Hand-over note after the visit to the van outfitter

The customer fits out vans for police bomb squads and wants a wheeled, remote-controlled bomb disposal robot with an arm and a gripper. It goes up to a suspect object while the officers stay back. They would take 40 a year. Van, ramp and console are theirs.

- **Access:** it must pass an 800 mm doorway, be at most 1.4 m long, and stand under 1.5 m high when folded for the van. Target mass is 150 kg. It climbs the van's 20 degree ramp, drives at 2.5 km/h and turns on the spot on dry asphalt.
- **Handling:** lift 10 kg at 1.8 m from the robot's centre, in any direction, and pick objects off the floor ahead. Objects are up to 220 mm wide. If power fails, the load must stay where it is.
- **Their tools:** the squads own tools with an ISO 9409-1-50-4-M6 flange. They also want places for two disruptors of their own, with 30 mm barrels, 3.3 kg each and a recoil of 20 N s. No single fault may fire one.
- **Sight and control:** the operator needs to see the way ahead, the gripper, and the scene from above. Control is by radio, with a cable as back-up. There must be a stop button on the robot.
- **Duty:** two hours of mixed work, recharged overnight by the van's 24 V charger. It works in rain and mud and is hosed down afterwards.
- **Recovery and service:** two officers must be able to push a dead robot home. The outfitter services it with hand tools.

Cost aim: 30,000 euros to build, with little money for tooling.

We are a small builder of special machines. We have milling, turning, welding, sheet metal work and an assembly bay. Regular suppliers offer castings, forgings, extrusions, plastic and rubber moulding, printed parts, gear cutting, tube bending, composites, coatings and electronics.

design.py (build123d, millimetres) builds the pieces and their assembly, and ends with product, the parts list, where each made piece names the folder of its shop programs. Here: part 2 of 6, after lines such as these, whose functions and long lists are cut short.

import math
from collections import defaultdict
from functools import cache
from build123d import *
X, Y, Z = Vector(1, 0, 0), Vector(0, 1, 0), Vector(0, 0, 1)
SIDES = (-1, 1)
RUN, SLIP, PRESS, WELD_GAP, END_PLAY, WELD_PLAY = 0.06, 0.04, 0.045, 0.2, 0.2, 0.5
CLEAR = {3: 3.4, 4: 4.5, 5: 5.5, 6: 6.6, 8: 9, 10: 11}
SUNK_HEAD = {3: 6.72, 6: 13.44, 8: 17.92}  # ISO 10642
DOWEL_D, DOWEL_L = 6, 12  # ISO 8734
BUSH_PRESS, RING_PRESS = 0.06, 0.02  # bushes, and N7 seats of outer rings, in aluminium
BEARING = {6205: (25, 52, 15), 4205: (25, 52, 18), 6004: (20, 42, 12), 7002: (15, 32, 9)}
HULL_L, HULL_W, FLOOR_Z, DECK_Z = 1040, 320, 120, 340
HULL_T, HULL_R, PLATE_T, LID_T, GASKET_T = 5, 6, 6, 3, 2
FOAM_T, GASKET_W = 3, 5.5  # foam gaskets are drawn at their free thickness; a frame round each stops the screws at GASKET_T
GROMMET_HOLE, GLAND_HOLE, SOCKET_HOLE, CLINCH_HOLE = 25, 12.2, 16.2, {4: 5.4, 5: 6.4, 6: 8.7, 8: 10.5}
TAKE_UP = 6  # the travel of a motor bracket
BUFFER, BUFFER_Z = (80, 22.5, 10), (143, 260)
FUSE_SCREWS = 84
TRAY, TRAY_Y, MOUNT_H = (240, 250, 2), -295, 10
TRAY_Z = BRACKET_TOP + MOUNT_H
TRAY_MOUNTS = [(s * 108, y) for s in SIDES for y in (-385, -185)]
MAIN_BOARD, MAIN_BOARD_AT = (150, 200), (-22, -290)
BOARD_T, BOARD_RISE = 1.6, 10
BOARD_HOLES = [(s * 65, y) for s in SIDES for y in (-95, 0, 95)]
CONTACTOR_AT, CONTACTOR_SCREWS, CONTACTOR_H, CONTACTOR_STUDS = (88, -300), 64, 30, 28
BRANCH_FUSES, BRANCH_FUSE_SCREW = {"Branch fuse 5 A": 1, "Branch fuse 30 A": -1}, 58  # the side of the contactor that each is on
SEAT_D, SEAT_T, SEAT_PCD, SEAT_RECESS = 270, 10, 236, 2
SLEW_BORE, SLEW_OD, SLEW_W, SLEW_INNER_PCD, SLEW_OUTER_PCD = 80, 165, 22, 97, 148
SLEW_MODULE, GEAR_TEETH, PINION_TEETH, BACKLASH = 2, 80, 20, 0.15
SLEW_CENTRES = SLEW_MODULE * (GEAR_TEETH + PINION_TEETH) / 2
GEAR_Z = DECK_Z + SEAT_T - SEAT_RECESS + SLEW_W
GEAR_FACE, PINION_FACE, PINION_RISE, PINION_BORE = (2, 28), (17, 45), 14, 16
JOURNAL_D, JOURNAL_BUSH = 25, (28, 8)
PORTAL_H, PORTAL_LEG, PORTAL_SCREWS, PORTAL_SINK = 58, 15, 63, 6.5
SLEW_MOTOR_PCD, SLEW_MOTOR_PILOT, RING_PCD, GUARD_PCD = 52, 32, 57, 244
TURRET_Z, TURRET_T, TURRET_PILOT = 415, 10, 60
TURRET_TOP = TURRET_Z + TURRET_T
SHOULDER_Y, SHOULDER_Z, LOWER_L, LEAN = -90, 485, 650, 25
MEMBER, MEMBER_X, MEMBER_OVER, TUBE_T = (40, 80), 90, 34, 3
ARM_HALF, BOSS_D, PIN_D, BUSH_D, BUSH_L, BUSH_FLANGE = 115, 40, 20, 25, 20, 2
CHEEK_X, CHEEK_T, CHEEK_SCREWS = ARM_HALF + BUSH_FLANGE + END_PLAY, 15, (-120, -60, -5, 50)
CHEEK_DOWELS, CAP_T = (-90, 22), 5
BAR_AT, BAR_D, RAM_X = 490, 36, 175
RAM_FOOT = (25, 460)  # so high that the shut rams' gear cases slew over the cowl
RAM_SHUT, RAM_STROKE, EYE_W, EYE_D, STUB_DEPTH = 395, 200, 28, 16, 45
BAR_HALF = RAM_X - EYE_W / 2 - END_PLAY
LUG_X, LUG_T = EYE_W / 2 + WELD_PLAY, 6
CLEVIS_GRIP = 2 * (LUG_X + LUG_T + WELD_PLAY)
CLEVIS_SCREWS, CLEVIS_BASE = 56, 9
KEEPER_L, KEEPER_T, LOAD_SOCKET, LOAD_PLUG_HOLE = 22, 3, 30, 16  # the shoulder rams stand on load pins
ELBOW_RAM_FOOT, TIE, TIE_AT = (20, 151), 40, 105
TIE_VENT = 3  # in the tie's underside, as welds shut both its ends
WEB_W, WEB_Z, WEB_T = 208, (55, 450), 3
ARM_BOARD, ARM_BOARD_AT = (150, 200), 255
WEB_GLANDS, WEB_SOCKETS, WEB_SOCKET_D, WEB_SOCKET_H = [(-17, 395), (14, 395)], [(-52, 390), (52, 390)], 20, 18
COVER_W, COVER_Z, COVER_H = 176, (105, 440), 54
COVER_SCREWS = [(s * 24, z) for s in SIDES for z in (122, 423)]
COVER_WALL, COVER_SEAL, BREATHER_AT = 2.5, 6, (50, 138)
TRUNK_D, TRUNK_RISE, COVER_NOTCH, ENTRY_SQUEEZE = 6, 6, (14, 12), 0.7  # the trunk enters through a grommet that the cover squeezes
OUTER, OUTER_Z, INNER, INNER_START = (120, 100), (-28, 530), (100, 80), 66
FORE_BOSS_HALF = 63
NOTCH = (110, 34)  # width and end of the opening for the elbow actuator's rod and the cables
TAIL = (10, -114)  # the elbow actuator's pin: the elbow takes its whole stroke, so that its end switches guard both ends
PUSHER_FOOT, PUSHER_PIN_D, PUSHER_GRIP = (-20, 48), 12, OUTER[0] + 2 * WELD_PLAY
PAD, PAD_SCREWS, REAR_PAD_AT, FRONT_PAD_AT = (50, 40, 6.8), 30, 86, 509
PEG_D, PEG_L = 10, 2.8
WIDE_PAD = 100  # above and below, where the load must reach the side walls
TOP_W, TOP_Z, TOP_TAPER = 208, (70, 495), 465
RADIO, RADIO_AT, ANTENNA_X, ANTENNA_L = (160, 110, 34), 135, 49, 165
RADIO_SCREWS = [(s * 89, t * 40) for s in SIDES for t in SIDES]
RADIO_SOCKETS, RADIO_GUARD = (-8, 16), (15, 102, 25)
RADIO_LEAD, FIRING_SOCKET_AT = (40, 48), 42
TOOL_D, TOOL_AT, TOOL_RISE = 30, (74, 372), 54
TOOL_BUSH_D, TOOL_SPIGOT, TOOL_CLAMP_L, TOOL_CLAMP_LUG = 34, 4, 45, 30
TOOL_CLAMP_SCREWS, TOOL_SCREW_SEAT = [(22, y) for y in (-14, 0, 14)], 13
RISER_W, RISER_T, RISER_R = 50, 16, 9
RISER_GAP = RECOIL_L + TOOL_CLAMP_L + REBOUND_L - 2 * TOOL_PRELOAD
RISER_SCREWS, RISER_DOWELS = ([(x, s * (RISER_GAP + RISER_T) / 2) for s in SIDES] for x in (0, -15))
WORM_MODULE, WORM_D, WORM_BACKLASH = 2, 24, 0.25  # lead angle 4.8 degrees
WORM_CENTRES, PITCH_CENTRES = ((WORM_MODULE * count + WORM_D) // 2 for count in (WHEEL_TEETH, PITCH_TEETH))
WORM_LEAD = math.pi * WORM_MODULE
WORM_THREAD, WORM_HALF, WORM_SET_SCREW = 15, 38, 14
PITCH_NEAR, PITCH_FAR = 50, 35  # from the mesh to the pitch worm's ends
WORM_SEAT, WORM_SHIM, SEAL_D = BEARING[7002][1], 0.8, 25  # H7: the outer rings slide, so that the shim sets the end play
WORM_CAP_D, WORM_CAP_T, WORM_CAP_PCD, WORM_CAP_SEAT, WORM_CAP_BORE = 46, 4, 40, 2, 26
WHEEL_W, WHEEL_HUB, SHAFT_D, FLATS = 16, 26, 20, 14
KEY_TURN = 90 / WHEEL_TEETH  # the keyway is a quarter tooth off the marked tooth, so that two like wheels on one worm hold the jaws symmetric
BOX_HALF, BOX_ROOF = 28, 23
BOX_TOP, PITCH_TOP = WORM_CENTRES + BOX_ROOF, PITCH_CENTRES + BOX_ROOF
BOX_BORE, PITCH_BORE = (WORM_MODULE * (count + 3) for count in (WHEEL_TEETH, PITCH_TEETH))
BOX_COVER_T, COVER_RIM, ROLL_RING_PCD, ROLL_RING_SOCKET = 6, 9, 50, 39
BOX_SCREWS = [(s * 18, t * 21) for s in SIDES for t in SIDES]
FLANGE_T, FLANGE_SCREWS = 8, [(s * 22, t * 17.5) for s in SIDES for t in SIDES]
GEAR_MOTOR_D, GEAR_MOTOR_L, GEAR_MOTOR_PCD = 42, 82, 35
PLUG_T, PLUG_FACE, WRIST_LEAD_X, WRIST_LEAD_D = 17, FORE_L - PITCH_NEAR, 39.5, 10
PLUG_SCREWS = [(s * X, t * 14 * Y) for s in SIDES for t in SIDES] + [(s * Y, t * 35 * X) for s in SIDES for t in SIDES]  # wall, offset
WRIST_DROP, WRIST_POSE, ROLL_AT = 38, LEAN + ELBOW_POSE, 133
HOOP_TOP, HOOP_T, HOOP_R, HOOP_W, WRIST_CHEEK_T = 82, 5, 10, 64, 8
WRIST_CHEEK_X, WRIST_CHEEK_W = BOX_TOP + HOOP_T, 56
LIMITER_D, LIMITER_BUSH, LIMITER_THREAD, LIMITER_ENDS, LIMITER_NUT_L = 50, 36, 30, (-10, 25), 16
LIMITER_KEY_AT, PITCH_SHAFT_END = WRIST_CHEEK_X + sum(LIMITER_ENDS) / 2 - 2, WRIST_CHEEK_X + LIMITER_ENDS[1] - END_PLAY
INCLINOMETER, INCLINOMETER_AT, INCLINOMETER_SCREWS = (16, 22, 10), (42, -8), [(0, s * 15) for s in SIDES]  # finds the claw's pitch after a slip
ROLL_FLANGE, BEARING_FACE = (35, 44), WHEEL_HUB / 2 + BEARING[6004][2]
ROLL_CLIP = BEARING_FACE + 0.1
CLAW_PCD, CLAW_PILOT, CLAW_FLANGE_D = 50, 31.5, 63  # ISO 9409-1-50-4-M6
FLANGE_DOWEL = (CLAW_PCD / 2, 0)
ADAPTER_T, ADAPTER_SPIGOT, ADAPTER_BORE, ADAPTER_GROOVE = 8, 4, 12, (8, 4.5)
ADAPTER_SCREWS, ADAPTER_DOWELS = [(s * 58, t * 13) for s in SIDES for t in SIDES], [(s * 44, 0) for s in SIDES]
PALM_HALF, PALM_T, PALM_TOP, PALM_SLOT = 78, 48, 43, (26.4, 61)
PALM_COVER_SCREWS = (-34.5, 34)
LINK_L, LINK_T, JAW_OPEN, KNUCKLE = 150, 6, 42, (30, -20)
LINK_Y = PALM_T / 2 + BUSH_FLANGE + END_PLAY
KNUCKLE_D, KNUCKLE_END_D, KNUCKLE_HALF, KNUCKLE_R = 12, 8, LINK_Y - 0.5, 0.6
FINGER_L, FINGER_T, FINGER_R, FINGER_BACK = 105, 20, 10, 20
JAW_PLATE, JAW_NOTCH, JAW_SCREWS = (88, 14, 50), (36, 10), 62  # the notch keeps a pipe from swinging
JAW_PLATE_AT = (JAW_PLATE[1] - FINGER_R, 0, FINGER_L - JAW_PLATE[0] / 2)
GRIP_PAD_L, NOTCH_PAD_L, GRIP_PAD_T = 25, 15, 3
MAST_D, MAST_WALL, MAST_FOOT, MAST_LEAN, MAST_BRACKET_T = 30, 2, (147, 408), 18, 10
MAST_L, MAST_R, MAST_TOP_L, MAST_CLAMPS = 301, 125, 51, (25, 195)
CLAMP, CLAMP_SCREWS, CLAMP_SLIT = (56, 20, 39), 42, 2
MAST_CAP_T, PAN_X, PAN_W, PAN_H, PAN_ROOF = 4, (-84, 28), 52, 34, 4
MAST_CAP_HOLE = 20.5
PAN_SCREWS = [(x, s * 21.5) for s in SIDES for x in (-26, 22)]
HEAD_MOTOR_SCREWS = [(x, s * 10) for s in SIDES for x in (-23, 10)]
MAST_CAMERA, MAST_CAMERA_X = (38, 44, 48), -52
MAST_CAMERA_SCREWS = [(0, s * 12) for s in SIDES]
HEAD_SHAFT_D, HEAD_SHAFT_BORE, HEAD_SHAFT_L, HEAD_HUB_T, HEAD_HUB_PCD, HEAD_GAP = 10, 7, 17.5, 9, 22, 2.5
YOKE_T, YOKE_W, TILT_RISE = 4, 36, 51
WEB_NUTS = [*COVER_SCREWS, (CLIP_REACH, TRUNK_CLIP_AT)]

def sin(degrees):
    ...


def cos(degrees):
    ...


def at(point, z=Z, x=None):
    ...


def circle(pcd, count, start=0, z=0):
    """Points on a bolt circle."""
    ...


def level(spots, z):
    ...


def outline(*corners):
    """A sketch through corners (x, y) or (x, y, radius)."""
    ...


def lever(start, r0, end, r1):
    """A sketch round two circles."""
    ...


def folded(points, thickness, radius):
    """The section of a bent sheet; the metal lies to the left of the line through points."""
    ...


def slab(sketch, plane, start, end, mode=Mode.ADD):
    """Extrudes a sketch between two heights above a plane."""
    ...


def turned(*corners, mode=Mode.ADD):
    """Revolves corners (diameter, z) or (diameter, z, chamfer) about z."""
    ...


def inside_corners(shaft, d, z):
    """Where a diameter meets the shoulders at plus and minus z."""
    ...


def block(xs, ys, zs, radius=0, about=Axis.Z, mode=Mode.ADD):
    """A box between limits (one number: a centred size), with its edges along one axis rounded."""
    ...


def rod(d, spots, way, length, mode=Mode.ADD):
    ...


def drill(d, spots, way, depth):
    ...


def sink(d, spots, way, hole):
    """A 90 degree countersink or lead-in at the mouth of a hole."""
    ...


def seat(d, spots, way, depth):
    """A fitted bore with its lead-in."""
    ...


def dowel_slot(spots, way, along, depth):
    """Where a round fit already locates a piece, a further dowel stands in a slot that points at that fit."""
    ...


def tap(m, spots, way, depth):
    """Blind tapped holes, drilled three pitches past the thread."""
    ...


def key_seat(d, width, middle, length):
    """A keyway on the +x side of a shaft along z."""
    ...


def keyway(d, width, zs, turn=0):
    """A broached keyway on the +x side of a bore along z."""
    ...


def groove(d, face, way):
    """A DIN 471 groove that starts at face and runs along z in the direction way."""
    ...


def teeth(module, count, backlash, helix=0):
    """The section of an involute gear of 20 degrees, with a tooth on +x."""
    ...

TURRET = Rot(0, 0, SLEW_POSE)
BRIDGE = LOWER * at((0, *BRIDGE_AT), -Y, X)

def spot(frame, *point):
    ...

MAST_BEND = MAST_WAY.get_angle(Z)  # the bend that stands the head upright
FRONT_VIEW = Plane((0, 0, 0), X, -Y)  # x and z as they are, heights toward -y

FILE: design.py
def make_strap_pad():
    with BuildPart() as pad:
        block(150, 32, (0, 3), 3)
        drill(8, [(s * FUSE_SCREWS / 2, 0, 0) for s in SIDES], Z, 3)
    return pad.part


def make_battery_buffer():
    with BuildPart() as buffer:
        block(*BUFFER)
    return buffer.part


def branch_fuse_place(s):
    """On the tray's underside, below a stud of the contactor."""
    return at((CONTACTOR_AT[0], CONTACTOR_AT[1] + s * CONTACTOR_STUDS / 2, TRAY_Z), Z, (-1, 2 * s, 0))


def tray_nuts():
    """Under the feet of the contactor and of the branch fuses."""
    return [(CONTACTOR_AT[0], CONTACTOR_AT[1] + s * CONTACTOR_SCREWS / 2) for s in SIDES] + [tuple(spot(branch_fuse_place(s), BRANCH_FUSE_SCREW, 0, 0))[:2] for s in SIDES]


def make_electronics_tray():
    with BuildPart() as tray:
        block(TRAY[0], TRAY[1], (0, TRAY[2]), 8)
        with BuildSketch():  # the mounts move with the motor brackets
            with Locations([(x, y - TRAY_Y) for x, y in TRAY_MOUNTS]):
                SlotCenterToCenter(TAKE_UP, CLEAR[4], rotation=90)
        extrude(amount=TRAY[2], mode=Mode.SUBTRACT)
        with Locations((0, -TRAY_Y)):
            drill(4.2, [(MAIN_BOARD_AT[0] + x, MAIN_BOARD_AT[1] + y, 0) for x, y in BOARD_HOLES], Z, TRAY[2])
            drill(CLINCH_HOLE[4], level(tray_nuts(), 0), Z, TRAY[2])
    return tray.part


def bare_board(size):
    with BuildPart() as board:
        block(*size, (0, BOARD_T))
        drill(3.2, level(BOARD_HOLES, 0), Z, BOARD_T)
    return board.part


def make_main_board():
    return bare_board(MAIN_BOARD)


def make_arm_board():
    return bare_board(ARM_BOARD)


# ---------------------------------------------------------------- Turret


def make_slew_seat():
    top = [(0, 0, SEAT_T)]
    with BuildPart() as plate:
        rod(SEAT_D, top, -Z, SEAT_T)
        seat(SLEW_OD + SLIP, top, -Z, SEAT_RECESS)
        drill(128, top, -Z, SEAT_RECESS + 2)
        drill(45.4, top, -Z, SEAT_T)
        drill(5, circle(SLEW_OUTER_PCD, 10), Z, SEAT_T)
        drill(4, circle(RING_PCD, 3) + circle(GUARD_PCD, 4, 45), Z, SEAT_T)
        drill(CLEAR[6], circle(SEAT_PCD, 8, 22.5), Z, SEAT_T)
        with Locations((0, -SLEW_CENTRES)):
            drill(SLEW_MOTOR_PILOT, top, -Z, SEAT_T)
            drill(CLEAR[6], circle(SLEW_MOTOR_PCD, 3, 30), Z, SEAT_T)
            sink(SUNK_HEAD[6], circle(SLEW_MOTOR_PCD, 3, 30, SEAT_T), -Z, CLEAR[6])
            drill(6, [(s * PORTAL_SCREWS / 2, 0, 0) for s in SIDES], Z, SEAT_T)
    return plate.part


def make_slew_gear():
    high, hub = TURRET_Z - GEAR_Z, 112
    with BuildPart() as gear:
        slab(teeth(SLEW_MODULE, GEAR_TEETH, BACKLASH), Plane.XY, *GEAR_FACE)
        turned((0, -3), (SLEW_BORE - SLIP, -3, 0.5), (SLEW_BORE - SLIP, 0), (hub, 0), (hub, high, 0.5), (TURRET_PILOT - 0.3, high), (TURRET_PILOT - 0.3, high + 5, 1), (0, high + 5))
        turned((0, -3), (72, -3), (72, high - 8), (26, high - 8), (26, high + 5), (0, high + 5), mode=Mode.SUBTRACT)
        keyway(26, 5, (high - 8, high + 5))  # drives the slip ring
        drill(CLEAR[5], circle(SLEW_INNER_PCD, 10), Z, high)
    return gear.part


def make_rotor_gasket():
    with BuildPart() as gasket:
        turned((26, 0), (40, 0), (40, FOAM_T), (26, FOAM_T))
    return gasket.part


def make_slew_pinion():
    top, journal = SEAT_T + PORTAL_H - PINION_RISE, JOURNAL_D - RUN
    with BuildPart() as pinion:
        slab(teeth(SLEW_MODULE, PINION_TEETH, BACKLASH), Plane.XY, *PINION_FACE)
        turned((0, 0), (30, 0, 0.5), (30, PINION_FACE[1]), (journal, PINION_FACE[1]), (journal, top, 0.5), (0, top))
        seat(PINION_BORE, [(0, 0, 0)], Z, top)
        keyway(PINION_BORE, 5, (0, top))
        drill(4, [(0, 15, 7)], -Y, 15)
    return pinion.part


def make_pinion_portal():
    """Carries the pinion's outer end, so that the tooth force doesn't overhang the gearbox"""
    screws = [(s * PORTAL_SCREWS / 2, 0, PORTAL_H) for s in SIDES]
    with BuildPart() as portal:
        block(PORTAL_SCREWS + PORTAL_LEG, (-18, 16.5), (0, PORTAL_H), 4)
        block(PORTAL_SCREWS - PORTAL_LEG, 40, (0, PORTAL_H - JOURNAL_BUSH[1]), mode=Mode.SUBTRACT)
        seat(JOURNAL_BUSH[0], [(0, 0, PORTAL_H)], -Z, JOURNAL_BUSH[1])
        drill(CLEAR[6], screws, -Z, PORTAL_H)
        drill(11, screws, -Z, PORTAL_SINK)
    return portal.part


def make_pinion_bush():
    bore, outside, length = JOURNAL_D + 0.04, JOURNAL_BUSH[0] + BUSH_PRESS, JOURNAL_BUSH[1]
    with BuildPart() as bush:
        turned((bore, -length, 0.3), (outside, -length, 0.4), (outside, 0, 0.3), (bore, 0, 0.3))
    return bush.part


def make_slew_guard():
    high, wall = TURRET_Z - 2 - DECK_Z - SEAT_T, 3
    with BuildPart() as guard:
        turned((SEAT_D - 2 * wall, 0), (SEAT_D, 0), (SEAT_D, high, 4), (114, high), (114, high - wall), (SEAT_D - 2 * wall, high - wall, 2))
        rod(22, circle(GUARD_PCD, 4, 45), Z, high - wall)
        drill(15, circle(GUARD_PCD, 4, 45, high), -Z, high - 4)
        drill(CLEAR[4], circle(GUARD_PCD, 4, 45), Z, 4)
    return guard.part


def make_turret_plate():
    side, ear, front, back = CHEEK_X + CHEEK_T + 9, RAM_X + 26, SHOULDER_Y - 50, RAM_FOOT[0] + 44
    half = [(side, front, 10), (side, RAM_FOOT[0] - 70, 10), (ear, RAM_FOOT[0] - 42, 8), (ear, back, 8)]
    screws = [(s * (CHEEK_X + CHEEK_T / 2), y, 0) for s in SIDES for y in CHEEK_SCREWS]
    with BuildPart() as plate:
        slab(outline(*half, *[(-x, y, r) for x, y, r in half[::-1]]), Plane.XY, 0, TURRET_T)
        drill(TURRET_PILOT, [(0, 0, 0)], Z, TURRET_T)
        drill(CLEAR[5], circle(SLEW_INNER_PCD, 10), Z, TURRET_T)
        drill(CLEAR[8], screws, Z, TURRET_T)
        sink(SUNK_HEAD[8], screws, Z, CLEAR[8])
        drill(DOWEL_D, [(s * (CHEEK_X + CHEEK_T / 2), y, TURRET_T) for s in SIDES for y in CHEEK_DOWELS], -Z, DOWEL_L / 2 + 1)
        drill(8, [(s * RAM_X, RAM_FOOT[0] + t * CLEVIS_SCREWS / 2, 0) for s in SIDES for t in SIDES], Z, TURRET_T)
        clip_holes("Turret plate-1", TURRET * Pos(0, 0, TURRET_Z), TURRET_T)
    return plate.part


def make_shoulder_bracket():
    """The origin is on the shoulder's axis. Its milled foot and two dowels line its bore up with the other bracket's."""
    low, back, plug = TURRET_TOP - SHOULDER_Z, RAM_FOOT[0] + 40 - SHOULDER_Y, RAM_FOOT[1] - SHOULDER_Z
    with BuildPart() as bracket:
        slab(outline((-45, low), (back, low), (back, plug, 8), (10, 30, 30), (-30, 30, 24)), Plane.YZ, -CHEEK_T / 2, CHEEK_T / 2)
        for s in SIDES:
            seat(PIN_D, [(s * CHEEK_T / 2, 0, 0)], -s * X, CHEEK_T)
        seat(DOWEL_D, [(0, CHEEK_DOWELS[0] - SHOULDER_Y, low)], Z, DOWEL_L / 2 + 1)
        dowel_slot([(0, CHEEK_DOWELS[1] - SHOULDER_Y, low)], Z, Y, DOWEL_L / 2 + 1)
        tap(8, [(0, y - SHOULDER_Y, low) for y in CHEEK_SCREWS], Z, 18)
        drill(LOAD_PLUG_HOLE, [(-CHEEK_T / 2, RAM_FOOT[0] - SHOULDER_Y, plug)], X, CHEEK_T)
    return bracket.part


def make_ram_clevis():
    rise, half = RAM_FOOT[1] - TURRET_TOP, CLEVIS_SCREWS / 2 + 10
    with BuildPart() as clevis:
        ear = [(half, 0), (half, CLEVIS_BASE), (16, CLEVIS_BASE, 6.5), (16, rise + 16, 15)]
        slab(outline(*ear, *[(-c[0], *c[1:]) for c in ear[::-1]]), Plane.YZ, -LUG_X - LUG_T, LUG_X + LUG_T)
        block(2 * LUG_X, 2 * half, (CLEVIS_BASE, rise + 16), mode=Mode.SUBTRACT)
        drill(EYE_D, [(-LUG_X - LUG_T, 0, rise)], X, 2 * (LUG_X + LUG_T))
        drill(CLEAR[8], [(0, s * CLEVIS_SCREWS / 2, 0) for s in SIDES], Z, CLEVIS_BASE)
        drill(4, [(LUG_X + LUG_T, 0, rise - KEEPER_L)], -X, LUG_T)
    return clevis.part


# ---------------------------------------------------------------- Pins and bushes


def clipped_pin(d, grip):
    """A pin with a circlip on each side of the length that it grips."""
    end = grip / 2 + 2.8
    with BuildPart() as pin:
        turned((0, -end), (d - RUN, -end, 0.5), (d - RUN, end, 0.5), (0, end))
        for s in SIDES:
            groove(d, s * grip / 2, s)
    return pin.part


def make_clevis_pin():
    return clipped_pin(EYE_D, CLEVIS_GRIP)


def make_pusher_pin():
    return clipped_pin(PUSHER_PIN_D, PUSHER_GRIP)


def make_stub_pin():
    grip = EYE_W + 2 * END_PLAY
    with BuildPart() as pin:
        turned((0, -STUB_DEPTH), (EYE_D + PRESS, -STUB_DEPTH, 1), (EYE_D + PRESS, 0), (EYE_D - RUN, 0), (EYE_D - RUN, grip + 3, 0.5), (0, grip + 3))
        groove(EYE_D, grip, 1)
    return pin.part


def pivot_pin(half):
    with BuildPart() as pin:
        turned((0, -half), (PIN_D - RUN, -half, 1), (PIN_D - RUN, half, 1), (0, half))
        for s in SIDES:
            tap(8, [(0, 0, s * half)], -s * Z, 14)
    return pin.part


def make_shoulder_pin():
    return pivot_pin(CHEEK_X + CHEEK_T - 0.1)


def make_elbow_pin():
    return pivot_pin(ARM_HALF - 0.1)


def make_pin_cap():
    with BuildPart() as cap:
        turned((8.5, 0), (BOSS_D, 0), (BOSS_D, CAP_T, 2), (8.5, CAP_T))
    return cap.part


def flanged_bush(length):
    bore = PIN_D + 0.04  # it closes by as much when it is pressed in
    with BuildPart() as bush:
        turned((bore, -length, 0.3), (BUSH_D + BUSH_PRESS, -length, 0.6), (BUSH_D + BUSH_PRESS, 0), (32, 0), (32, BUSH_FLANGE, 0.3), (bore, BUSH_FLANGE, 0.5))
    return bush.part


def make_pivot_bush():
    return flanged_bush(BUSH_L)


def make_jaw_bush():
    return flanged_bush(10.5)


def bushed_tube(half):
    with BuildPart() as tube:
        turned((BUSH_D, -half, 0.5), (BOSS_D, -half, 0.5), (BOSS_D, half, 0.5), (BUSH_D, half, 0.5))
    return tube.part


def make_shoulder_tube():
    return bushed_tube(ARM_HALF)


def make_elbow_tube():
    return bushed_tube(FORE_BOSS_HALF)


# ---------------------------------------------------------------- Lower arm


def box_tube(size, zs):
    block(*size, zs)
    block(size[0] - 2 * TUBE_T, size[1] - 2 * TUBE_T, zs, mode=Mode.SUBTRACT)


def make_side_member():
    with BuildPart() as member:
        box_tube(MEMBER, (-MEMBER_OVER, LOWER_L + MEMBER_OVER))
        drill(BOSS_D + WELD_GAP, [(-MEMBER[0] / 2, 0, z) for z in (0, LOWER_L)], X, MEMBER[0])
        drill(BAR_D + WELD_GAP, [(-MEMBER[0] / 2, 0, BAR_AT)], X, MEMBER[0])
    return member.part


def make_cross_tie():
    with BuildPart() as tie:
        box_tube((TIE, TIE), 2 * MEMBER_X - MEMBER[0])
        drill(TIE_VENT, [(0, -TIE / 2, 0)], Y, TUBE_T)
    return tie.part


def make_cross_bar():
    with BuildPart() as bar:
        turned((0, -BAR_HALF), (BAR_D, -BAR_HALF, 3), (BAR_D, BAR_HALF, 3), (0, BAR_HALF))
        for s in SIDES:
            drill(EYE_D - 0.5, [(0, 0, s * BAR_HALF)], -s * Z, STUB_DEPTH + 3)
            seat(EYE_D, [(0, 0, s * BAR_HALF)], -s * Z, STUB_DEPTH + 1)
    return bar.part


def make_cable_bridge():
    with BuildPart() as bridge:
        block(2 * MEMBER_X - MEMBER[0], 18, (0, PLATE_T))
        clip_holes("Cable bridge-1", BRIDGE, PLATE_T)
    return bridge.part


def make_elbow_boss():
    length = ARM_HALF - FORE_BOSS_HALF - BUSH_FLANGE - WELD_PLAY
    with BuildPart() as boss:
        turned((PIN_D, -length, 0.5), (BOSS_D, -length, 0.5), (BOSS_D, 0, 0.5), (PIN_D, 0, 0.5))
    return boss.part


def make_ram_lug():
    low = TIE_AT + TIE / 2 - ELBOW_RAM_FOOT[1]
    with BuildPart() as lug:
        slab(outline((-18, low), (18, low), (18, 18, 17), (-18, 18, 17)), Plane.YZ, -LUG_T / 2, LUG_T / 2)
        drill(EYE_D, [(-LUG_T / 2, 0, 0)], X, LUG_T)
    return lug.part


def make_web():
    with BuildPart() as web:
        block(WEB_W, WEB_Z, (0, WEB_T), 6)
        drill(4.2, [(x, ARM_BOARD_AT + y, 0) for x, y in BOARD_HOLES], Z, WEB_T)
        drill(GLAND_HOLE, level([*WEB_GLANDS, BREATHER_AT], 0), Z, WEB_T)
        drill(WEB_SOCKET_D + 0.2, level(WEB_SOCKETS, 0), Z, WEB_T)
        drill(CLINCH_HOLE[4], level(WEB_NUTS, 0), Z, WEB_T)
    return web.part


def cover_room(inset, zs, mode=Mode.SUBTRACT):
    block(COVER_W - 2 * inset, (COVER_Z[0] + inset, COVER_Z[1] - inset), zs, 16 - inset, mode=mode)


def cover_notch(grow=0, mode=Mode.SUBTRACT):
    """The seat of the trunk's grommet, or so much more."""
    half, high = COVER_NOTCH[0] / 2 + grow, COVER_NOTCH[1] + grow
    slab(outline((-half - 1, 0), (half + 1, 0), (half, high, 6), (-half, high, 6)), FRONT_VIEW, -COVER_Z[0] - COVER_WALL - COVER_SEAL, -COVER_Z[0], mode)


def make_arm_cover():
    """Its wall stands on the web; a ledge inside squeezes the gasket."""
    with BuildPart() as cover:
        cover_room(0, (0, COVER_H), Mode.ADD)
        chamfer(cover.edges().group_by(Axis.Z)[-1], 3)
        cover_room(COVER_WALL, (0, GASKET_T))
        cover_room(COVER_WALL + COVER_SEAL, (0, GASKET_T + COVER_WALL))
        cover_room(COVER_WALL, (GASKET_T + COVER_WALL, COVER_H - COVER_WALL))
        rod(14, level(COVER_SCREWS, 0), Z, COVER_H - COVER_WALL)
        drill(10, level(COVER_SCREWS, COVER_H), -Z, COVER_H - 6)
        drill(CLEAR[4], level(COVER_SCREWS, 0), Z, 6)
        cover_notch(COVER_WALL, Mode.ADD)
        cover_notch()
    return cover.part


def make_cover_gasket():
    with BuildPart() as gasket:
        cover_room(COVER_WALL + 0.5, (0, FOAM_T), Mode.ADD)
        cover_room(COVER_WALL + COVER_SEAL, (0, FOAM_T))
        cover_notch(COVER_WALL)
    return gasket.part


def mast_clamp_screws():
    """Where the mast's clamps are screwed on, as x and z of the lower arm."""
    return [(MAST_FOOT[0] + up * sin(MAST_LEAN) + s * CLAMP_SCREWS / 2 * cos(MAST_LEAN), MAST_FOOT[1] + up * cos(MAST_LEAN) - s * CLAMP_SCREWS / 2 * sin(MAST_LEAN)) for up in MAST_CLAMPS for s in SIDES]


def make_mast_bracket():
    """The origin is at the mast's foot."""
    root, high = MEMBER_X - 14 - MAST_FOOT[0], 210
    out = high * math.tan(math.radians(MAST_LEAN))
    with BuildPart() as bracket:
        slab(outline((root, 0), (36, 0, 6), (36 + out, high, 10), (root, high)), Plane.XY, 0, MAST_BRACKET_T)
        slab(outline((root + 46, 52, 8), (28, 52, 8), (62, 156, 8), (root + 46, 156, 8)), Plane.XY, 0, MAST_BRACKET_T, Mode.SUBTRACT)
        drill(5, [(x - MAST_FOOT[0], z - MAST_FOOT[1], 0) for x, z in mast_clamp_screws()], Z, MAST_BRACKET_T)
    return bracket.part


# ---------------------------------------------------------------- Forearm


def pad_places(size, z):
    """A place on the outside of each wall of a box tube."""
    return [at(way * (across / 2) + Z * z, way, Z.cross(way)) for way, across in ((X, size[0]), (-X, size[0]), (Y, size[1]), (-Y, size[1]))]


def make_outer_tube():
    half, high = OUTER[0] / 2, OUTER[1] / 2
    with BuildPart() as tube:
        box_tube(OUTER, OUTER_Z)
        drill(BOSS_D + WELD_GAP, [(-half, 0, 0)], X, OUTER[0])
        drill(PUSHER_PIN_D, [(-half, *PUSHER_FOOT)], X, OUTER[0])
        block(NOTCH[0], (-high, TUBE_T - high), (OUTER_Z[0] - 20, NOTCH[1]), 10, Axis.Y, Mode.SUBTRACT)
        for place in pad_places(OUTER, FRONT_PAD_AT):
            with Locations(place):
                drill(CLEAR[4], [(s * PAD_SCREWS / 2, 0, 0) for s in SIDES], -Z, TUBE_T)
        drill(GROMMET_HOLE, [(RADIO_LEAD[0], high, RADIO_LEAD[1])], -Y, TUBE_T)
        drill(SOCKET_HOLE, [(0, high, FIRING_SOCKET_AT)], -Y, TUBE_T)
        saddle_holes("Outer tube-1")
    return tube.part


def make_tail_lug():
    top = OUTER[1] / 2 - TUBE_T
    with BuildPart() as lug:
        slab(lever((0, 0), 31, TAIL, 18), Plane.YZ, -LUG_T / 2, LUG_T / 2)
        slab(lever((0, 0), 31, PUSHER_FOOT, 13), Plane.YZ, -LUG_T / 2, LUG_T / 2)
        slab(outline((0, -100), (TAIL[0] + 16, -100), (top, -40), (top, 5), (20, 20), (0, 20)), Plane.YZ, -LUG_T / 2, LUG_T / 2)
        drill(BOSS_D + WELD_GAP, [(-LUG_T / 2, 0, 0)], X, LUG_T)
        drill(EYE_D, [(-LUG_T / 2, *TAIL)], X, LUG_T)
        drill(PUSHER_PIN_D, [(-LUG_T / 2, *PUSHER_FOOT)], X, LUG_T)
    return lug.part


def make_top_plate():
    with BuildPart() as plate:
        block(TOP_W, TOP_Z, (0, PLATE_T), 14)
        for s in SIDES:
            slab(outline((s * (TOP_W / 2 + 1), TOP_TAPER), (s * (TOP_W / 2 + 1), TOP_Z[1] + 1), (s * 52, TOP_Z[1] + 1)), Plane.XY, 0, PLATE_T, Mode.SUBTRACT)
        block(84, (RADIO_AT - 45, RADIO_AT + 45), (0, PLATE_T), 15, mode=Mode.SUBTRACT)
        drill(5, [(x, RADIO_AT + y, 0) for x, y in RADIO_SCREWS], Z, PLATE_T)
        with Locations([at((-s * TOOL_AT[0], TOOL_AT[1], 0), Z, s * X) for s in SIDES]):
            drill(CLEAR[8], level(RISER_SCREWS, 0), Z, PLATE_T)
            drill(DOWEL_D, level(RISER_DOWELS, 0), Z, PLATE_T)
    return plate.part


def plug_screw_places(inset=0):
    return [at(wall * (abs(wall.dot(Vector(*INNER))) / 2 - inset) + offset + Z * (PLUG_FACE - PLUG_T / 2), wall) for wall, offset in PLUG_SCREWS]


def make_inner_tube():
    with BuildPart() as tube:
        box_tube(INNER, (INNER_START, PLUG_FACE))
        drill(CLEAR[5], [(s * 20, -INNER[1] / 2, PLUG_FACE - PLUG_T - 3) for s in SIDES], Y, TUBE_T)  # drains
        saddle_holes("Inner tube-1")
        with Locations(pad_places(INNER, REAR_PAD_AT)):
            drill(PEG_D, [(s * PAD_SCREWS / 2, 0, 0) for s in SIDES], -Z, TUBE_T)
        with Locations(plug_screw_places()):
            drill(CLEAR[5], [(0, 0, 0)], -Z, TUBE_T)
    return tube.part


def slide_pad(width, pegs=False):
    """Pads are faced to suit each pair of tubes, for 0.2 of play a side. The rear ones are captive on their pegs"""
    spots = [(s * PAD_SCREWS / 2, 0, 0) for s in SIDES]
    with BuildPart() as pad:
        block(width, PAD[1], (0, PAD[2]), 4)
        if pegs:
            rod(PEG_D + 0.08, spots, -Z, PEG_L)
        else:
            drill(5, spots, Z, PAD[2])
    return pad.part


def make_front_pad():
    return slide_pad(PAD[0])


def make_wide_front_pad():
    return slide_pad(WIDE_PAD)


def make_rear_pad():
    return slide_pad(PAD[0], pegs=True)


def make_wide_rear_pad():
    return slide_pad(WIDE_PAD, pegs=True)


def make_tube_clamp():
    """One of its two screws crosses the slit and draws it shut."""
    with BuildPart() as clamp:
        block(*CLAMP, 2, Axis.Y)
        drill(MAST_D + SLIP, [(0, -CLAMP[1] / 2, 0)], Y, CLAMP[1])
        block((0, CLAMP[0]), CLAMP[1], CLAMP_SLIT, mode=Mode.SUBTRACT)
        drill(CLEAR[5], [(s * CLAMP_SCREWS / 2, 0, -CLAMP[2] / 2) for s in SIDES], Z, CLAMP[2])
    return clamp.part


def make_clamp_riser():
    """One dowel takes the recoil's push and the other holds the aim; the screw under the far post takes its moment: 1.8 kN"""
    gap, end, top = RISER_GAP / 2, RISER_GAP / 2 + RISER_T, TOOL_RISE + RISER_W / 2
    half = [(end, 0), (end, top, 3), (gap, top), (gap, RISER_T, RISER_R)]
    with BuildPart() as riser:
        slab(outline(*half, *[(-c[0], *c[1:]) for c in half[::-1]]), Plane.YZ, -RISER_W / 2, RISER_W / 2)
        for s in SIDES:
            seat(TOOL_BUSH_D, [(0, s * end, TOOL_RISE)], -s * Y, RISER_T)
        seat(DOWEL_D, level(RISER_DOWELS[:1], 0), Z, DOWEL_L / 2 + 1)
        dowel_slot(level(RISER_DOWELS[1:], 0), Z, Y, DOWEL_L / 2 + 1)
        tap(8, level(RISER_SCREWS, 0), Z, 21)
    return riser.part


def make_tool_clamp():
    """Three screws across its slit grip the barrel with 8 kN of friction; its spigots centre the buffers"""
    half, end = RISER_W / 2, TOOL_CLAMP_L / 2 + TOOL_SPIGOT
    with BuildPart() as clamp:
        block((-half, TOOL_CLAMP_LUG), TOOL_CLAMP_L, RISER_W, 2, Axis.Y)
        rod(TOOL_BUSH_D, [(0, -end, 0)], Y, 2 * end)
        drill(TOOL_D + SLIP, [(0, -end, 0)], Y, 2 * end)
        block((0, TOOL_CLAMP_LUG), 2 * end, CLAMP_SLIT, mode=Mode.SUBTRACT)
        drill(11, level(TOOL_CLAMP_SCREWS, TOOL_SCREW_SEAT), Z, half)
        drill(CLEAR[6], level(TOOL_CLAMP_SCREWS, 0), Z, half)
        drill(6, level(TOOL_CLAMP_SCREWS, 0), -Z, half)
    return clamp.part


def make_radio_guard():
    thick, length, high = RADIO_GUARD
    with BuildPart() as guard:
        block(thick, length, (0, high), 4, Axis.X)
        block(thick, length - 44, (-10, high - 10), 8, Axis.X, Mode.SUBTRACT)
        drill(CLEAR[5], [(0, y, 0) for _, y in RADIO_SCREWS[:2]], Z, high)
    return guard.part


# ---------------------------------------------------------------- Worm stages


def worm_gap(r):
    """Half the width of the worm's groove at a radius."""
    return WORM_LEAD / 4 + (r - WORM_D / 2) * math.tan(math.radians(20))


def worm_shaft(near, far):
    """Right-handed, single start. At z = 0 the groove lies on +x; the motor is at the near end."""
    width, root, tip = BEARING[7002][2], WORM_D / 2 - 1.25 * WORM_MODULE, WORM_D / 2 + WORM_MODULE
    section = Plane.XZ * outline(*[(r, s * worm_gap(r)) for r, s in ((root, -1), (tip + 0.5, -1), (tip + 0.5, 1), (root, 1))])
    turn = Solid.sweep(section.face(), Edge.make_helix(WORM_LEAD, WORM_LEAD, WORM_D / 2), is_frenet=True)
    with BuildPart() as worm:
        turned((0, -far), (15, -far, 0.5), (15, width - far), (18, width - far), (18, -WORM_THREAD), (2 * tip, -WORM_THREAD), (2 * tip, WORM_THREAD),
               (18, WORM_THREAD), (18, near - width), (15, near - width), (15, near, 0.5), (0, near))
        for k in range(-3, 3):
            add(Pos(0, 0, k * WORM_LEAD) * turn, mode=Mode.SUBTRACT, clean=False)
        drill(7.8, [(0, 0, near)], -Z, 21)
        seat(8, [(0, 0, near)], -Z, 19)
        drill(4, [(9, 0, near - WORM_SET_SCREW)], -X, 9)
    return worm.part


def make_worm():
    return worm_shaft(WORM_HALF, WORM_HALF)


def make_pitch_worm():
    return worm_shaft(PITCH_NEAR, PITCH_FAR)


def wheel_gap(count, z):
    """A tooth gap in the plane z, as the worm's section in that plane rolls it out."""
    pitch, rise = WORM_MODULE * count / 2, WORM_LEAD / 2 / math.pi

    def flank(deep, side):
        r, over = math.hypot(deep, z), WORM_D / 2 - deep
        along = rise * math.atan2(z, deep) + side * (worm_gap(r) - WORM_BACKLASH / 2)
        touch = over / (side * math.tan(math.radians(20)) * deep / r - rise * z / r**2)
        return Vector(pitch + over, touch, z).rotate(Axis.Z, math.degrees((along - touch) / pitch) + (side < 0) * 360 / count)

    root, low = (math.sqrt((WORM_D / 2 + share * WORM_MODULE) ** 2 - z**2) for share in (1.2, 1))
    tip = WORM_D / 2 - 1.3 * WORM_MODULE
    left, right = ([flank(deep, side) for deep in (low, (low + tip) / 2, tip)] for side in SIDES)
    floor = [Vector(p.X, p.Y).normalized() * (pitch + WORM_D / 2 - root) + Z * z for p in (right[0], left[0])]
    return Face(Wire([Edge.make_three_point_arc(*left), Edge.make_line(left[-1], right[-1]), Edge.make_three_point_arc(*right[::-1]),
                      *map(Edge.make_line, (right[0], *floor), (*floor, left[0]))]))


def make_worm_wheel(count):
    """Throated, so that its teeth touch the worm along lines. A dimple marks the tooth on +x, from which the keyway is timed."""
    pitch, half = WORM_MODULE * count / 2, WHEEL_HUB / 2
    side = [(27, half), (27, half - 1), (34, half - 1), (34, WHEEL_W / 2), (2 * pitch + 2.75 * WORM_MODULE, WHEEL_W / 2)]
    with BuildPart() as gap:
        loft([wheel_gap(count, k * (WHEEL_W + 1) / 4) for k in range(-2, 3)])
    with BuildPart() as wheel:
        turned((0, half), *side, *[(d, -z) for d, z in side[::-1]], (0, -half))
        Torus(pitch + WORM_D / 2, WORM_D / 2 - WORM_MODULE, mode=Mode.SUBTRACT)
        with PolarLocations(0, count):
            add(gap.part, mode=Mode.SUBTRACT)
        for s in SIDES:
            seat(SHAFT_D, [(0, 0, s * half)], -s * Z, WHEEL_HUB)
        keyway(SHAFT_D, 6, (-half, half), KEY_TURN)
        drill(2, [(pitch - 6, 0, WHEEL_W / 2)], -Z, 0.5)
    return wheel.part


def worm_bore(depth):
    """The worm's bearing seats and its flange's screws, from a face on z = 0 downward."""
    seat(WORM_SEAT, [(0, 0, 0)], -Z, depth)
    tap(5, level(FLANGE_SCREWS, 0), -Z, 9.5)


def worm_place(centres):
    """In a worm box."""
    return at((0, centres, 0), X, Z)

def worm_box(centres, bore, near, far):
    """The wheel's bore, and the worm's, which is open at both ends."""
    back = far + WORM_CAP_SEAT
    for s in SIDES:
        seat(bore, [(0, 0, s * BOX_HALF)], -s * Z, 2 * BOX_HALF)
        tap(3, circle(bore + COVER_RIM, 4, 0, s * BOX_HALF), -s * Z, 8)
    with Locations(worm_place(centres) * Pos(0, 0, near)):
        worm_bore(near + back)
    with Locations(worm_place(centres) * Pos(0, 0, -back)):
        sink(WORM_SEAT + 1, [(0, 0, 0)], Z, WORM_SEAT)
        tap(3, circle(WORM_CAP_PCD, 4, 45), Z, 7)


def make_pitch_housing():
    nose = PITCH_BORE / 2 + COVER_RIM
    with BuildPart() as housing:
        slab(outline((PITCH_NEAR, PITCH_TOP), (-nose, PITCH_TOP), (-nose, -nose, nose - 1), (PITCH_NEAR, -nose, nose - 5)), Plane.XY, -BOX_HALF, BOX_HALF)
        block((-nose, -PITCH_FAR - WORM_CAP_SEAT), (PITCH_CENTRES - WORM_CAP_D / 2 - 1, PITCH_TOP), 2 * BOX_HALF, mode=Mode.SUBTRACT)
        worm_box(PITCH_CENTRES, PITCH_BORE, PITCH_NEAR, PITCH_FAR)
        tap(5, [(x, PITCH_TOP, z) for x, z in BOX_SCREWS if x > 0], -Y, 9)
    return housing.part


def make_roll_housing():
    back = WORM_HALF + WORM_CAP_SEAT
    with BuildPart() as housing:
        slab(outline((WORM_HALF, BOX_TOP), (-back, BOX_TOP), (-back, -BOX_TOP, 6), (WORM_HALF, -BOX_TOP, 6)), Plane.XY, -BOX_HALF, BOX_HALF)
        worm_box(WORM_CENTRES, BOX_BORE, WORM_HALF, WORM_HALF)
        for s in SIDES:
            tap(5, [(x, s * BOX_TOP, z) for x, z in BOX_SCREWS], -s * Y, 9)
    return housing.part


def make_worm_cap():
    """Bears on the far bearing through the shim."""
    spigot = WORM_SHIM - WORM_CAP_SEAT
    with BuildPart() as cap:
        turned((0, 0), (WORM_CAP_BORE, 0), (WORM_CAP_BORE, spigot), (WORM_SEAT - RUN, spigot, 0.4), (WORM_SEAT - RUN, 0), (WORM_CAP_D, 0), (WORM_CAP_D, WORM_CAP_T, 0.5), (0, WORM_CAP_T))
        drill(CLEAR[3], circle(WORM_CAP_PCD, 4, 45), Z, WORM_CAP_T)
    return cap.part


def bearing_cover(bore):
    """The origin is on the face that bears on the housing."""
    od, width, rim = BEARING[6004][1] - RING_PRESS, BEARING[6004][2], bore + 2 * COVER_RIM - 0.5
    inner = WHEEL_HUB / 2 - BOX_HALF
    turned((od, inner, 0.5), (bore - SLIP, inner, 1), (bore - SLIP, 0), (rim, 0), (rim, BOX_COVER_T, 0.4), (35, BOX_COVER_T, 0.8), (35, inner + width), (od, inner + width))
    drill(CLEAR[3], circle(bore + COVER_RIM, 4), Z, BOX_COVER_T)
    drill(6.2, circle(bore + COVER_RIM, 4, 0, BOX_COVER_T), -Z, 3)


def make_bearing_cover():
    with BuildPart() as cover:
        bearing_cover(BOX_BORE)
        tap(3, circle(ROLL_RING_PCD, 2, 45, BOX_COVER_T), -Z, 6)
    return cover.part


def make_pitch_cover():
    with BuildPart() as cover:
        bearing_cover(PITCH_BORE)
    return cover.part


def motor_face(thickness):
    """Pilot and screws of a 42 mm gear motor, in a plate that lies on its housing at z = 0."""
    drill(25, [(0, 0, 0)], Z, thickness)
    drill(CLEAR[4], circle(GEAR_MOTOR_PCD, 4), Z, thickness)
    drill(7.5, circle(GEAR_MOTOR_PCD, 4), Z, 4.4)
    drill(CLEAR[5], level(FLANGE_SCREWS, 0), Z, thickness)


def make_motor_flange():
    with BuildPart() as plate:
        block(2 * BOX_HALF, 46, (0, FLANGE_T), 5)
        motor_face(FLANGE_T)
    return plate.part


def make_tube_plug():
    """Closes the inner tube and carries the wrist. The origin is in the middle of its front face."""
    with BuildPart() as plug:
        block(INNER[0] - 2 * TUBE_T - 0.4, INNER[1] - 2 * TUBE_T - 0.4, (-PLUG_T, 0), 2)
        with Locations(at((0, PITCH_CENTRES - WRIST_DROP, 0), -Z, X)):
            motor_face(PLUG_T)
            drill(GEAR_MOTOR_D + 2, [(0, 0, FLANGE_T)], Z, PLUG_T)
        drill(CLEAR[6], [(0, PUSHER_FOOT[0], 0)], -Z, PLUG_T)
        drill(11, [(0, PUSHER_FOOT[0], 0)], -Z, 7)
        for s, z in ((-1, 0), (1, -PLUG_T)):
            seat(WRIST_LEAD_D, [(WRIST_LEAD_X, 0, z)], s * Z, PLUG_T)
        with Locations([Pos(0, 0, -PLUG_FACE) * place for place in plug_screw_places(TUBE_T + 0.2)]):
            tap(5, [(0, 0, 0)], -Z, 8.5)
    return plug.part


def keyed_shaft(d, end):
    """With its wheel's keyway, and tapped at both ends."""
    turned((0, -end), (d, -end, 0.8), (d, end, 0.8), (0, end))
    key_seat(SHAFT_D, 6, 0, 25)
    for s in SIDES:
        tap(8, [(0, 0, s * end)], -s * Z, 12)


def make_pitch_shaft():
    with BuildPart() as shaft:
        keyed_shaft(SHAFT_D, PITCH_SHAFT_END)
        for s in SIDES:
            key_seat(SHAFT_D, 6, s * LIMITER_KEY_AT, 25)
    return shaft.part


def make_pitch_sleeve():
    """Locates a torque limiter against its bearing; the seal runs on it."""
    length = WRIST_CHEEK_X + LIMITER_ENDS[0] - BEARING_FACE - 0.1
    with BuildPart() as sleeve:
        turned((SHAFT_D + SLIP, 0, 0.3), (SEAL_D, 0, 0.8), (SEAL_D, length, 0.8), (SHAFT_D + SLIP, length, 0.3))
    return sleeve.part


def make_jaw_shaft():
    end = LINK_Y + LINK_T - END_PLAY
    with BuildPart() as shaft:
        keyed_shaft(SHAFT_D - RUN, end)
        for s in SIDES:
            for t in SIDES:
                block(2 * SHAFT_D, (t * (FLATS - SLIP) / 2, t * SHAFT_D), (s * LINK_Y, s * end), mode=Mode.SUBTRACT)
    return shaft.part


def make_roll_shaft():
    """Ends in a tool flange to ISO 9409-1-50-4-M6."""
    near, far, top = -ROLL_FLANGE[0], -ROLL_FLANGE[1], BOX_HALF + 0.5
    with BuildPart() as shaft:
        turned((8.2, far + 6), (CLAW_PILOT, far + 6), (CLAW_PILOT, far, 0.5), (CLAW_FLANGE_D, far, 0.5), (CLAW_FLANGE_D, near, 0.5), (SEAL_D, near), (SEAL_D, -BEARING_FACE, 0.8),
               (SHAFT_D, -BEARING_FACE), (SHAFT_D, top, 0.6), (8.2, top, 0.5))
        groove(SHAFT_D, ROLL_CLIP, 1)
        key_seat(SHAFT_D, 6, 12.5, 50)  # open at the top: the shaft slides onto its key
        drill(6, circle(CLAW_PCD, 4, 45, near), -Z, near - far)
        drill(DOWEL_D, [(0, CLAW_PCD / 2, near)], -Z, near - far)
    return shaft.part


# ---------------------------------------------------------------- Wrist and claw


def make_hoop():
    half, low = WRIST_CHEEK_X, ROLL_AT + BOX_HALF + 2 - HOOP_TOP
    with BuildPart() as hoop:
        slab(folded([(-half, low), (-half, 0), (half, 0), (half, low)], HOOP_T, HOOP_R), FRONT_VIEW, -HOOP_W / 2, HOOP_W / 2)
        drill(CLEAR[5], [(-half, y, ROLL_AT - HOOP_TOP + z) for y, z in BOX_SCREWS], X, 2 * half)
        with Locations(INCLINOMETER_AT):
            drill(3, level(INCLINOMETER_SCREWS, 0), Z, HOOP_T)
    return hoop.part


def make_wrist_cheek():
    half, low = WRIST_CHEEK_W / 2, ROLL_AT + BOX_HALF + 2
    with BuildPart() as cheek:
        slab(outline((-half, 0), (half, 0), (half, low, 6), (-half, low, 6)), Plane.YZ, -WRIST_CHEEK_T / 2, WRIST_CHEEK_T / 2)
        rod(WRIST_CHEEK_W, [(-WRIST_CHEEK_T / 2, 0, 0)], X, WRIST_CHEEK_T)
        seat(LIMITER_BUSH, [(-WRIST_CHEEK_T / 2, 0, 0)], X, WRIST_CHEEK_T)
        block(WRIST_CHEEK_T, 20, (34, 140), 9, Axis.X, Mode.SUBTRACT)
        drill(CLEAR[5], [(-WRIST_CHEEK_T / 2, y, ROLL_AT + z) for y, z in BOX_SCREWS], X, WRIST_CHEEK_T)
    return cheek.part


def make_claw_adapter():
    """Stays on the tool flange. With the claw rolled a quarter turn, a key reaches its four screws from above"""
    quarter, screws = [(66, PALM_T / 2 - 2, 6), (24, CLAW_FLANGE_D / 2 + 1, 20)], circle(CLAW_PCD, 4, 45)
    half = quarter + [(-x, y, r) for x, y, r in quarter[::-1]]
    with BuildPart() as adapter:
        slab(outline(*half, *[(-x, -y, r) for x, y, r in half]), Plane.XY, 0, ADAPTER_T)
        rod(CLAW_PILOT - SLIP, [(0, 0, ADAPTER_T)], Z, ADAPTER_SPIGOT)
        drill(ADAPTER_BORE, [(0, 0, 0)], Z, ADAPTER_T + ADAPTER_SPIGOT)
        block(ADAPTER_GROOVE[0], (0, CLAW_FLANGE_D), (0, ADAPTER_GROOVE[1]), mode=Mode.SUBTRACT)  # the jaw motor's wires
        drill(CLEAR[6], screws, Z, ADAPTER_T)
        sink(SUNK_HEAD[6], screws, Z, CLEAR[6])
        drill(CLEAR[5], level(ADAPTER_SCREWS, 0), Z, ADAPTER_T)
        drill(DOWEL_D, level(ADAPTER_DOWELS[:1], 0), Z, ADAPTER_T)
        dowel_slot(level([ADAPTER_DOWELS[1], FLANGE_DOWEL], 0), Z, X, ADAPTER_T)
    return adapter.part


def make_palm():
    with BuildPart() as palm:
        block(2 * PALM_HALF, PALM_T, (-PALM_TOP, WORM_HALF))
        chamfer(palm.edges().filter_by(Axis.Y).group_by(Axis.Z)[0], 4)
        block(2 * PALM_HALF, *PALM_SLOT, 10.5, Axis.X, Mode.SUBTRACT)
        with Locations((0, 0, WORM_HALF)):
            worm_bore(2 * WORM_HALF + WORM_SHIM)
        tap(5, level(ADAPTER_SCREWS, -PALM_TOP), Z, 9.5)
        seat(DOWEL_D, level(ADAPTER_DOWELS, -PALM_TOP), Z, DOWEL_L / 2 + 1)
        for s in SIDES:
            for t in SIDES:
                seat(BUSH_D, [(s * WORM_CENTRES, t * PALM_T / 2, 0)], -t * Y, PALM_T)
                seat(KNUCKLE_D, [(s * (WORM_CENTRES + KNUCKLE[0]), t * PALM_T / 2, KNUCKLE[1])], -t * Y, PALM_T)
            tap(3, [(s * PALM_HALF, 0, z) for z in PALM_COVER_SCREWS], -s * X, 7)
    return palm.part


def make_palm_cover():
    with BuildPart() as cover:
        block(PALM_T - 6, (4 - PALM_TOP, WORM_HALF), (0, 2), 3)
        drill(CLEAR[3], [(0, z, 0) for z in PALM_COVER_SCREWS], Z, 2)
    return cover.part


def make_drive_link():
    with BuildPart() as link:
        slab(lever((0, 0), 16.5, (LINK_L, 0), 9), Plane.XY, -LINK_T / 2, LINK_T / 2)
        block(SHAFT_D, FLATS, LINK_T, mode=Mode.SUBTRACT)
        drill(KNUCKLE_END_D, [(LINK_L, 0, -LINK_T / 2)], Z, LINK_T)
    return link.part


def make_idler_link():
    with BuildPart() as link:
        slab(lever((0, 0), 8.5, (LINK_L, 0), 8.5), Plane.XY, -LINK_T / 2, LINK_T / 2)
        drill(KNUCKLE_END_D, [(x, 0, -LINK_T / 2) for x in (0, LINK_L)], Z, LINK_T)
    return link.part


def make_knuckle_pin():
    shoulder, clip = KNUCKLE_HALF, LINK_Y + LINK_T + 0.1
    body, end = KNUCKLE_D + PRESS, KNUCKLE_END_D - RUN
    with BuildPart() as pin:
        turned((0, -clip - 2.2), (end, -clip - 2.2, 0.4), (end, -shoulder), (body, -shoulder, 0.5), (body, shoulder, 0.5), (end, shoulder), (end, clip + 2.2, 0.4), (0, clip + 2.2))
        fillet(inside_corners(pin, end, shoulder), KNUCKLE_R)
        for s in SIDES:
            groove(KNUCKLE_END_D, s * clip, s)
    return pin.part


def make_finger():
    bed, heel = JAW_PLATE_AT[0], KNUCKLE[0] + FINGER_R
    with BuildPart() as finger:
        slab(lever((0, 0), FINGER_R, KNUCKLE, FINGER_R), FRONT_VIEW, -FINGER_T / 2, FINGER_T / 2)
        slab(outline((-FINGER_R, 0), (0, 0), KNUCKLE, (heel, KNUCKLE[1]), (heel, -8, 10), (FINGER_BACK, 14, 20), (FINGER_BACK, FINGER_L, 6), (bed, FINGER_L, 1.5), (bed, 14, 2), (-FINGER_R, 14, 1.5)),
             FRONT_VIEW, -FINGER_T / 2, FINGER_T / 2)
        drill(KNUCKLE_D, [(0, -FINGER_T / 2, 0), (KNUCKLE[0], -FINGER_T / 2, KNUCKLE[1])], Y, FINGER_T)
        drill(CLEAR[6], [(bed, 0, JAW_PLATE_AT[2] + s * JAW_SCREWS / 2) for s in SIDES], X, FINGER_BACK - bed)
    return finger.part


def make_jaw_plate():
    half, thick, mouth = JAW_PLATE[0] / 2, JAW_PLATE[1], JAW_NOTCH[0] / 2
    with BuildPart() as plate:
        slab(outline((-half, 0), (half, 0), (half, thick), (mouth, thick), (0, thick - JAW_NOTCH[1], 8.5), (-mouth, thick), (-half, thick)), Plane.XY, -JAW_PLATE[2] / 2, JAW_PLATE[2] / 2)
        drill(6, [(s * JAW_SCREWS / 2, 0, 0) for s in SIDES], Y, thick)
    return plate.part


def rubber_pad(length):
    with BuildPart() as pad:
        block(length, JAW_PLATE[2], (0, GRIP_PAD_T), 2)
    return pad.part


def make_grip_pad():
    return rubber_pad(GRIP_PAD_L)


def make_notch_pad():
    return rubber_pad(NOTCH_PAD_L)


# ---------------------------------------------------------------- Mast and head


def make_mast():
    with BuildPart() as mast:
        with BuildLine(Plane.XZ) as path:
            stem = Line((0, 0), (0, MAST_L))
            bend = CenterArc((MAST_R, MAST_L), MAST_R, 180, -MAST_BEND)
            Line(bend @ 1, bend @ 1 + (bend % 1) * MAST_TOP_L)
        with BuildSketch():
            Circle(MAST_D / 2)
            Circle(MAST_D / 2 - MAST_WALL, mode=Mode.SUBTRACT)
        sweep(path=path.line)
    return mast.part


def make_mast_cap():
    with BuildPart() as cap:
        block(PAN_X, PAN_W, (0, MAST_CAP_T), 5)
        drill(MAST_CAP_HOLE, [(0, 0, 0)], Z, MAST_CAP_T)
        drill(12.5, [(MAST_CAMERA_X - 10, 0, 0)], Z, MAST_CAP_T)
        drill(CLEAR[3], level(PAN_SCREWS, 0) + [(MAST_CAMERA_X + x, y, 0) for x, y in MAST_CAMERA_SCREWS], Z, MAST_CAP_T)
    return cap.part


def make_pan_housing():
    with BuildPart() as housing:
        block(PAN_X, PAN_W, (0, PAN_H), 5)
        block((PAN_X[0] + 3, PAN_X[1] - 7), PAN_W - 17, (0, PAN_H - PAN_ROOF), 5.5, mode=Mode.SUBTRACT)
        drill(HEAD_SHAFT_D + 0.5, [(0, 0, PAN_H)], -Z, PAN_ROOF)
        drill(CLEAR[3], level(HEAD_MOTOR_SCREWS, PAN_H), -Z, PAN_ROOF)
        tap(3, level(PAN_SCREWS, 0), Z, 7)
    return housing.part


def make_pan_hub():
    with BuildPart() as hub:
        turned((HEAD_SHAFT_D, 0, 0.4), (30, 0, 0.5), (30, HEAD_HUB_T, 0.5), (HEAD_SHAFT_D, HEAD_HUB_T, 0.4))
        drill(3, circle(HEAD_HUB_PCD, 3, 60), Z, HEAD_HUB_T)
        drill(4, [(15, 0, HEAD_HUB_T / 2)], -X, 15)
    return hub.part


def make_tilt_hub():
    with BuildPart() as hub:
        turned((HEAD_SHAFT_D, 0, 0.4), (30, 0, 0.5), (30, HEAD_HUB_T, 0.5), (HEAD_SHAFT_D, HEAD_HUB_T, 0.4))
        drill(CLEAR[3], circle(HEAD_HUB_PCD, 3, 60), Z, HEAD_HUB_T)
        drill(4, [(15, 0, HEAD_HUB_T / 2)], -X, 15)
    return hub.part


def make_trunnion():
    nose = -YOKE_T - HEAD_GAP - 6
    with BuildPart() as trunnion:
        turned((0, nose), (13.7, nose, 0.6), (13.7, 0), (30, 0, 0.5), (30, 4, 0.5), (0, 4))
        drill(CLEAR[3], circle(HEAD_HUB_PCD, 3, 60), Z, 4)
    return trunnion.part
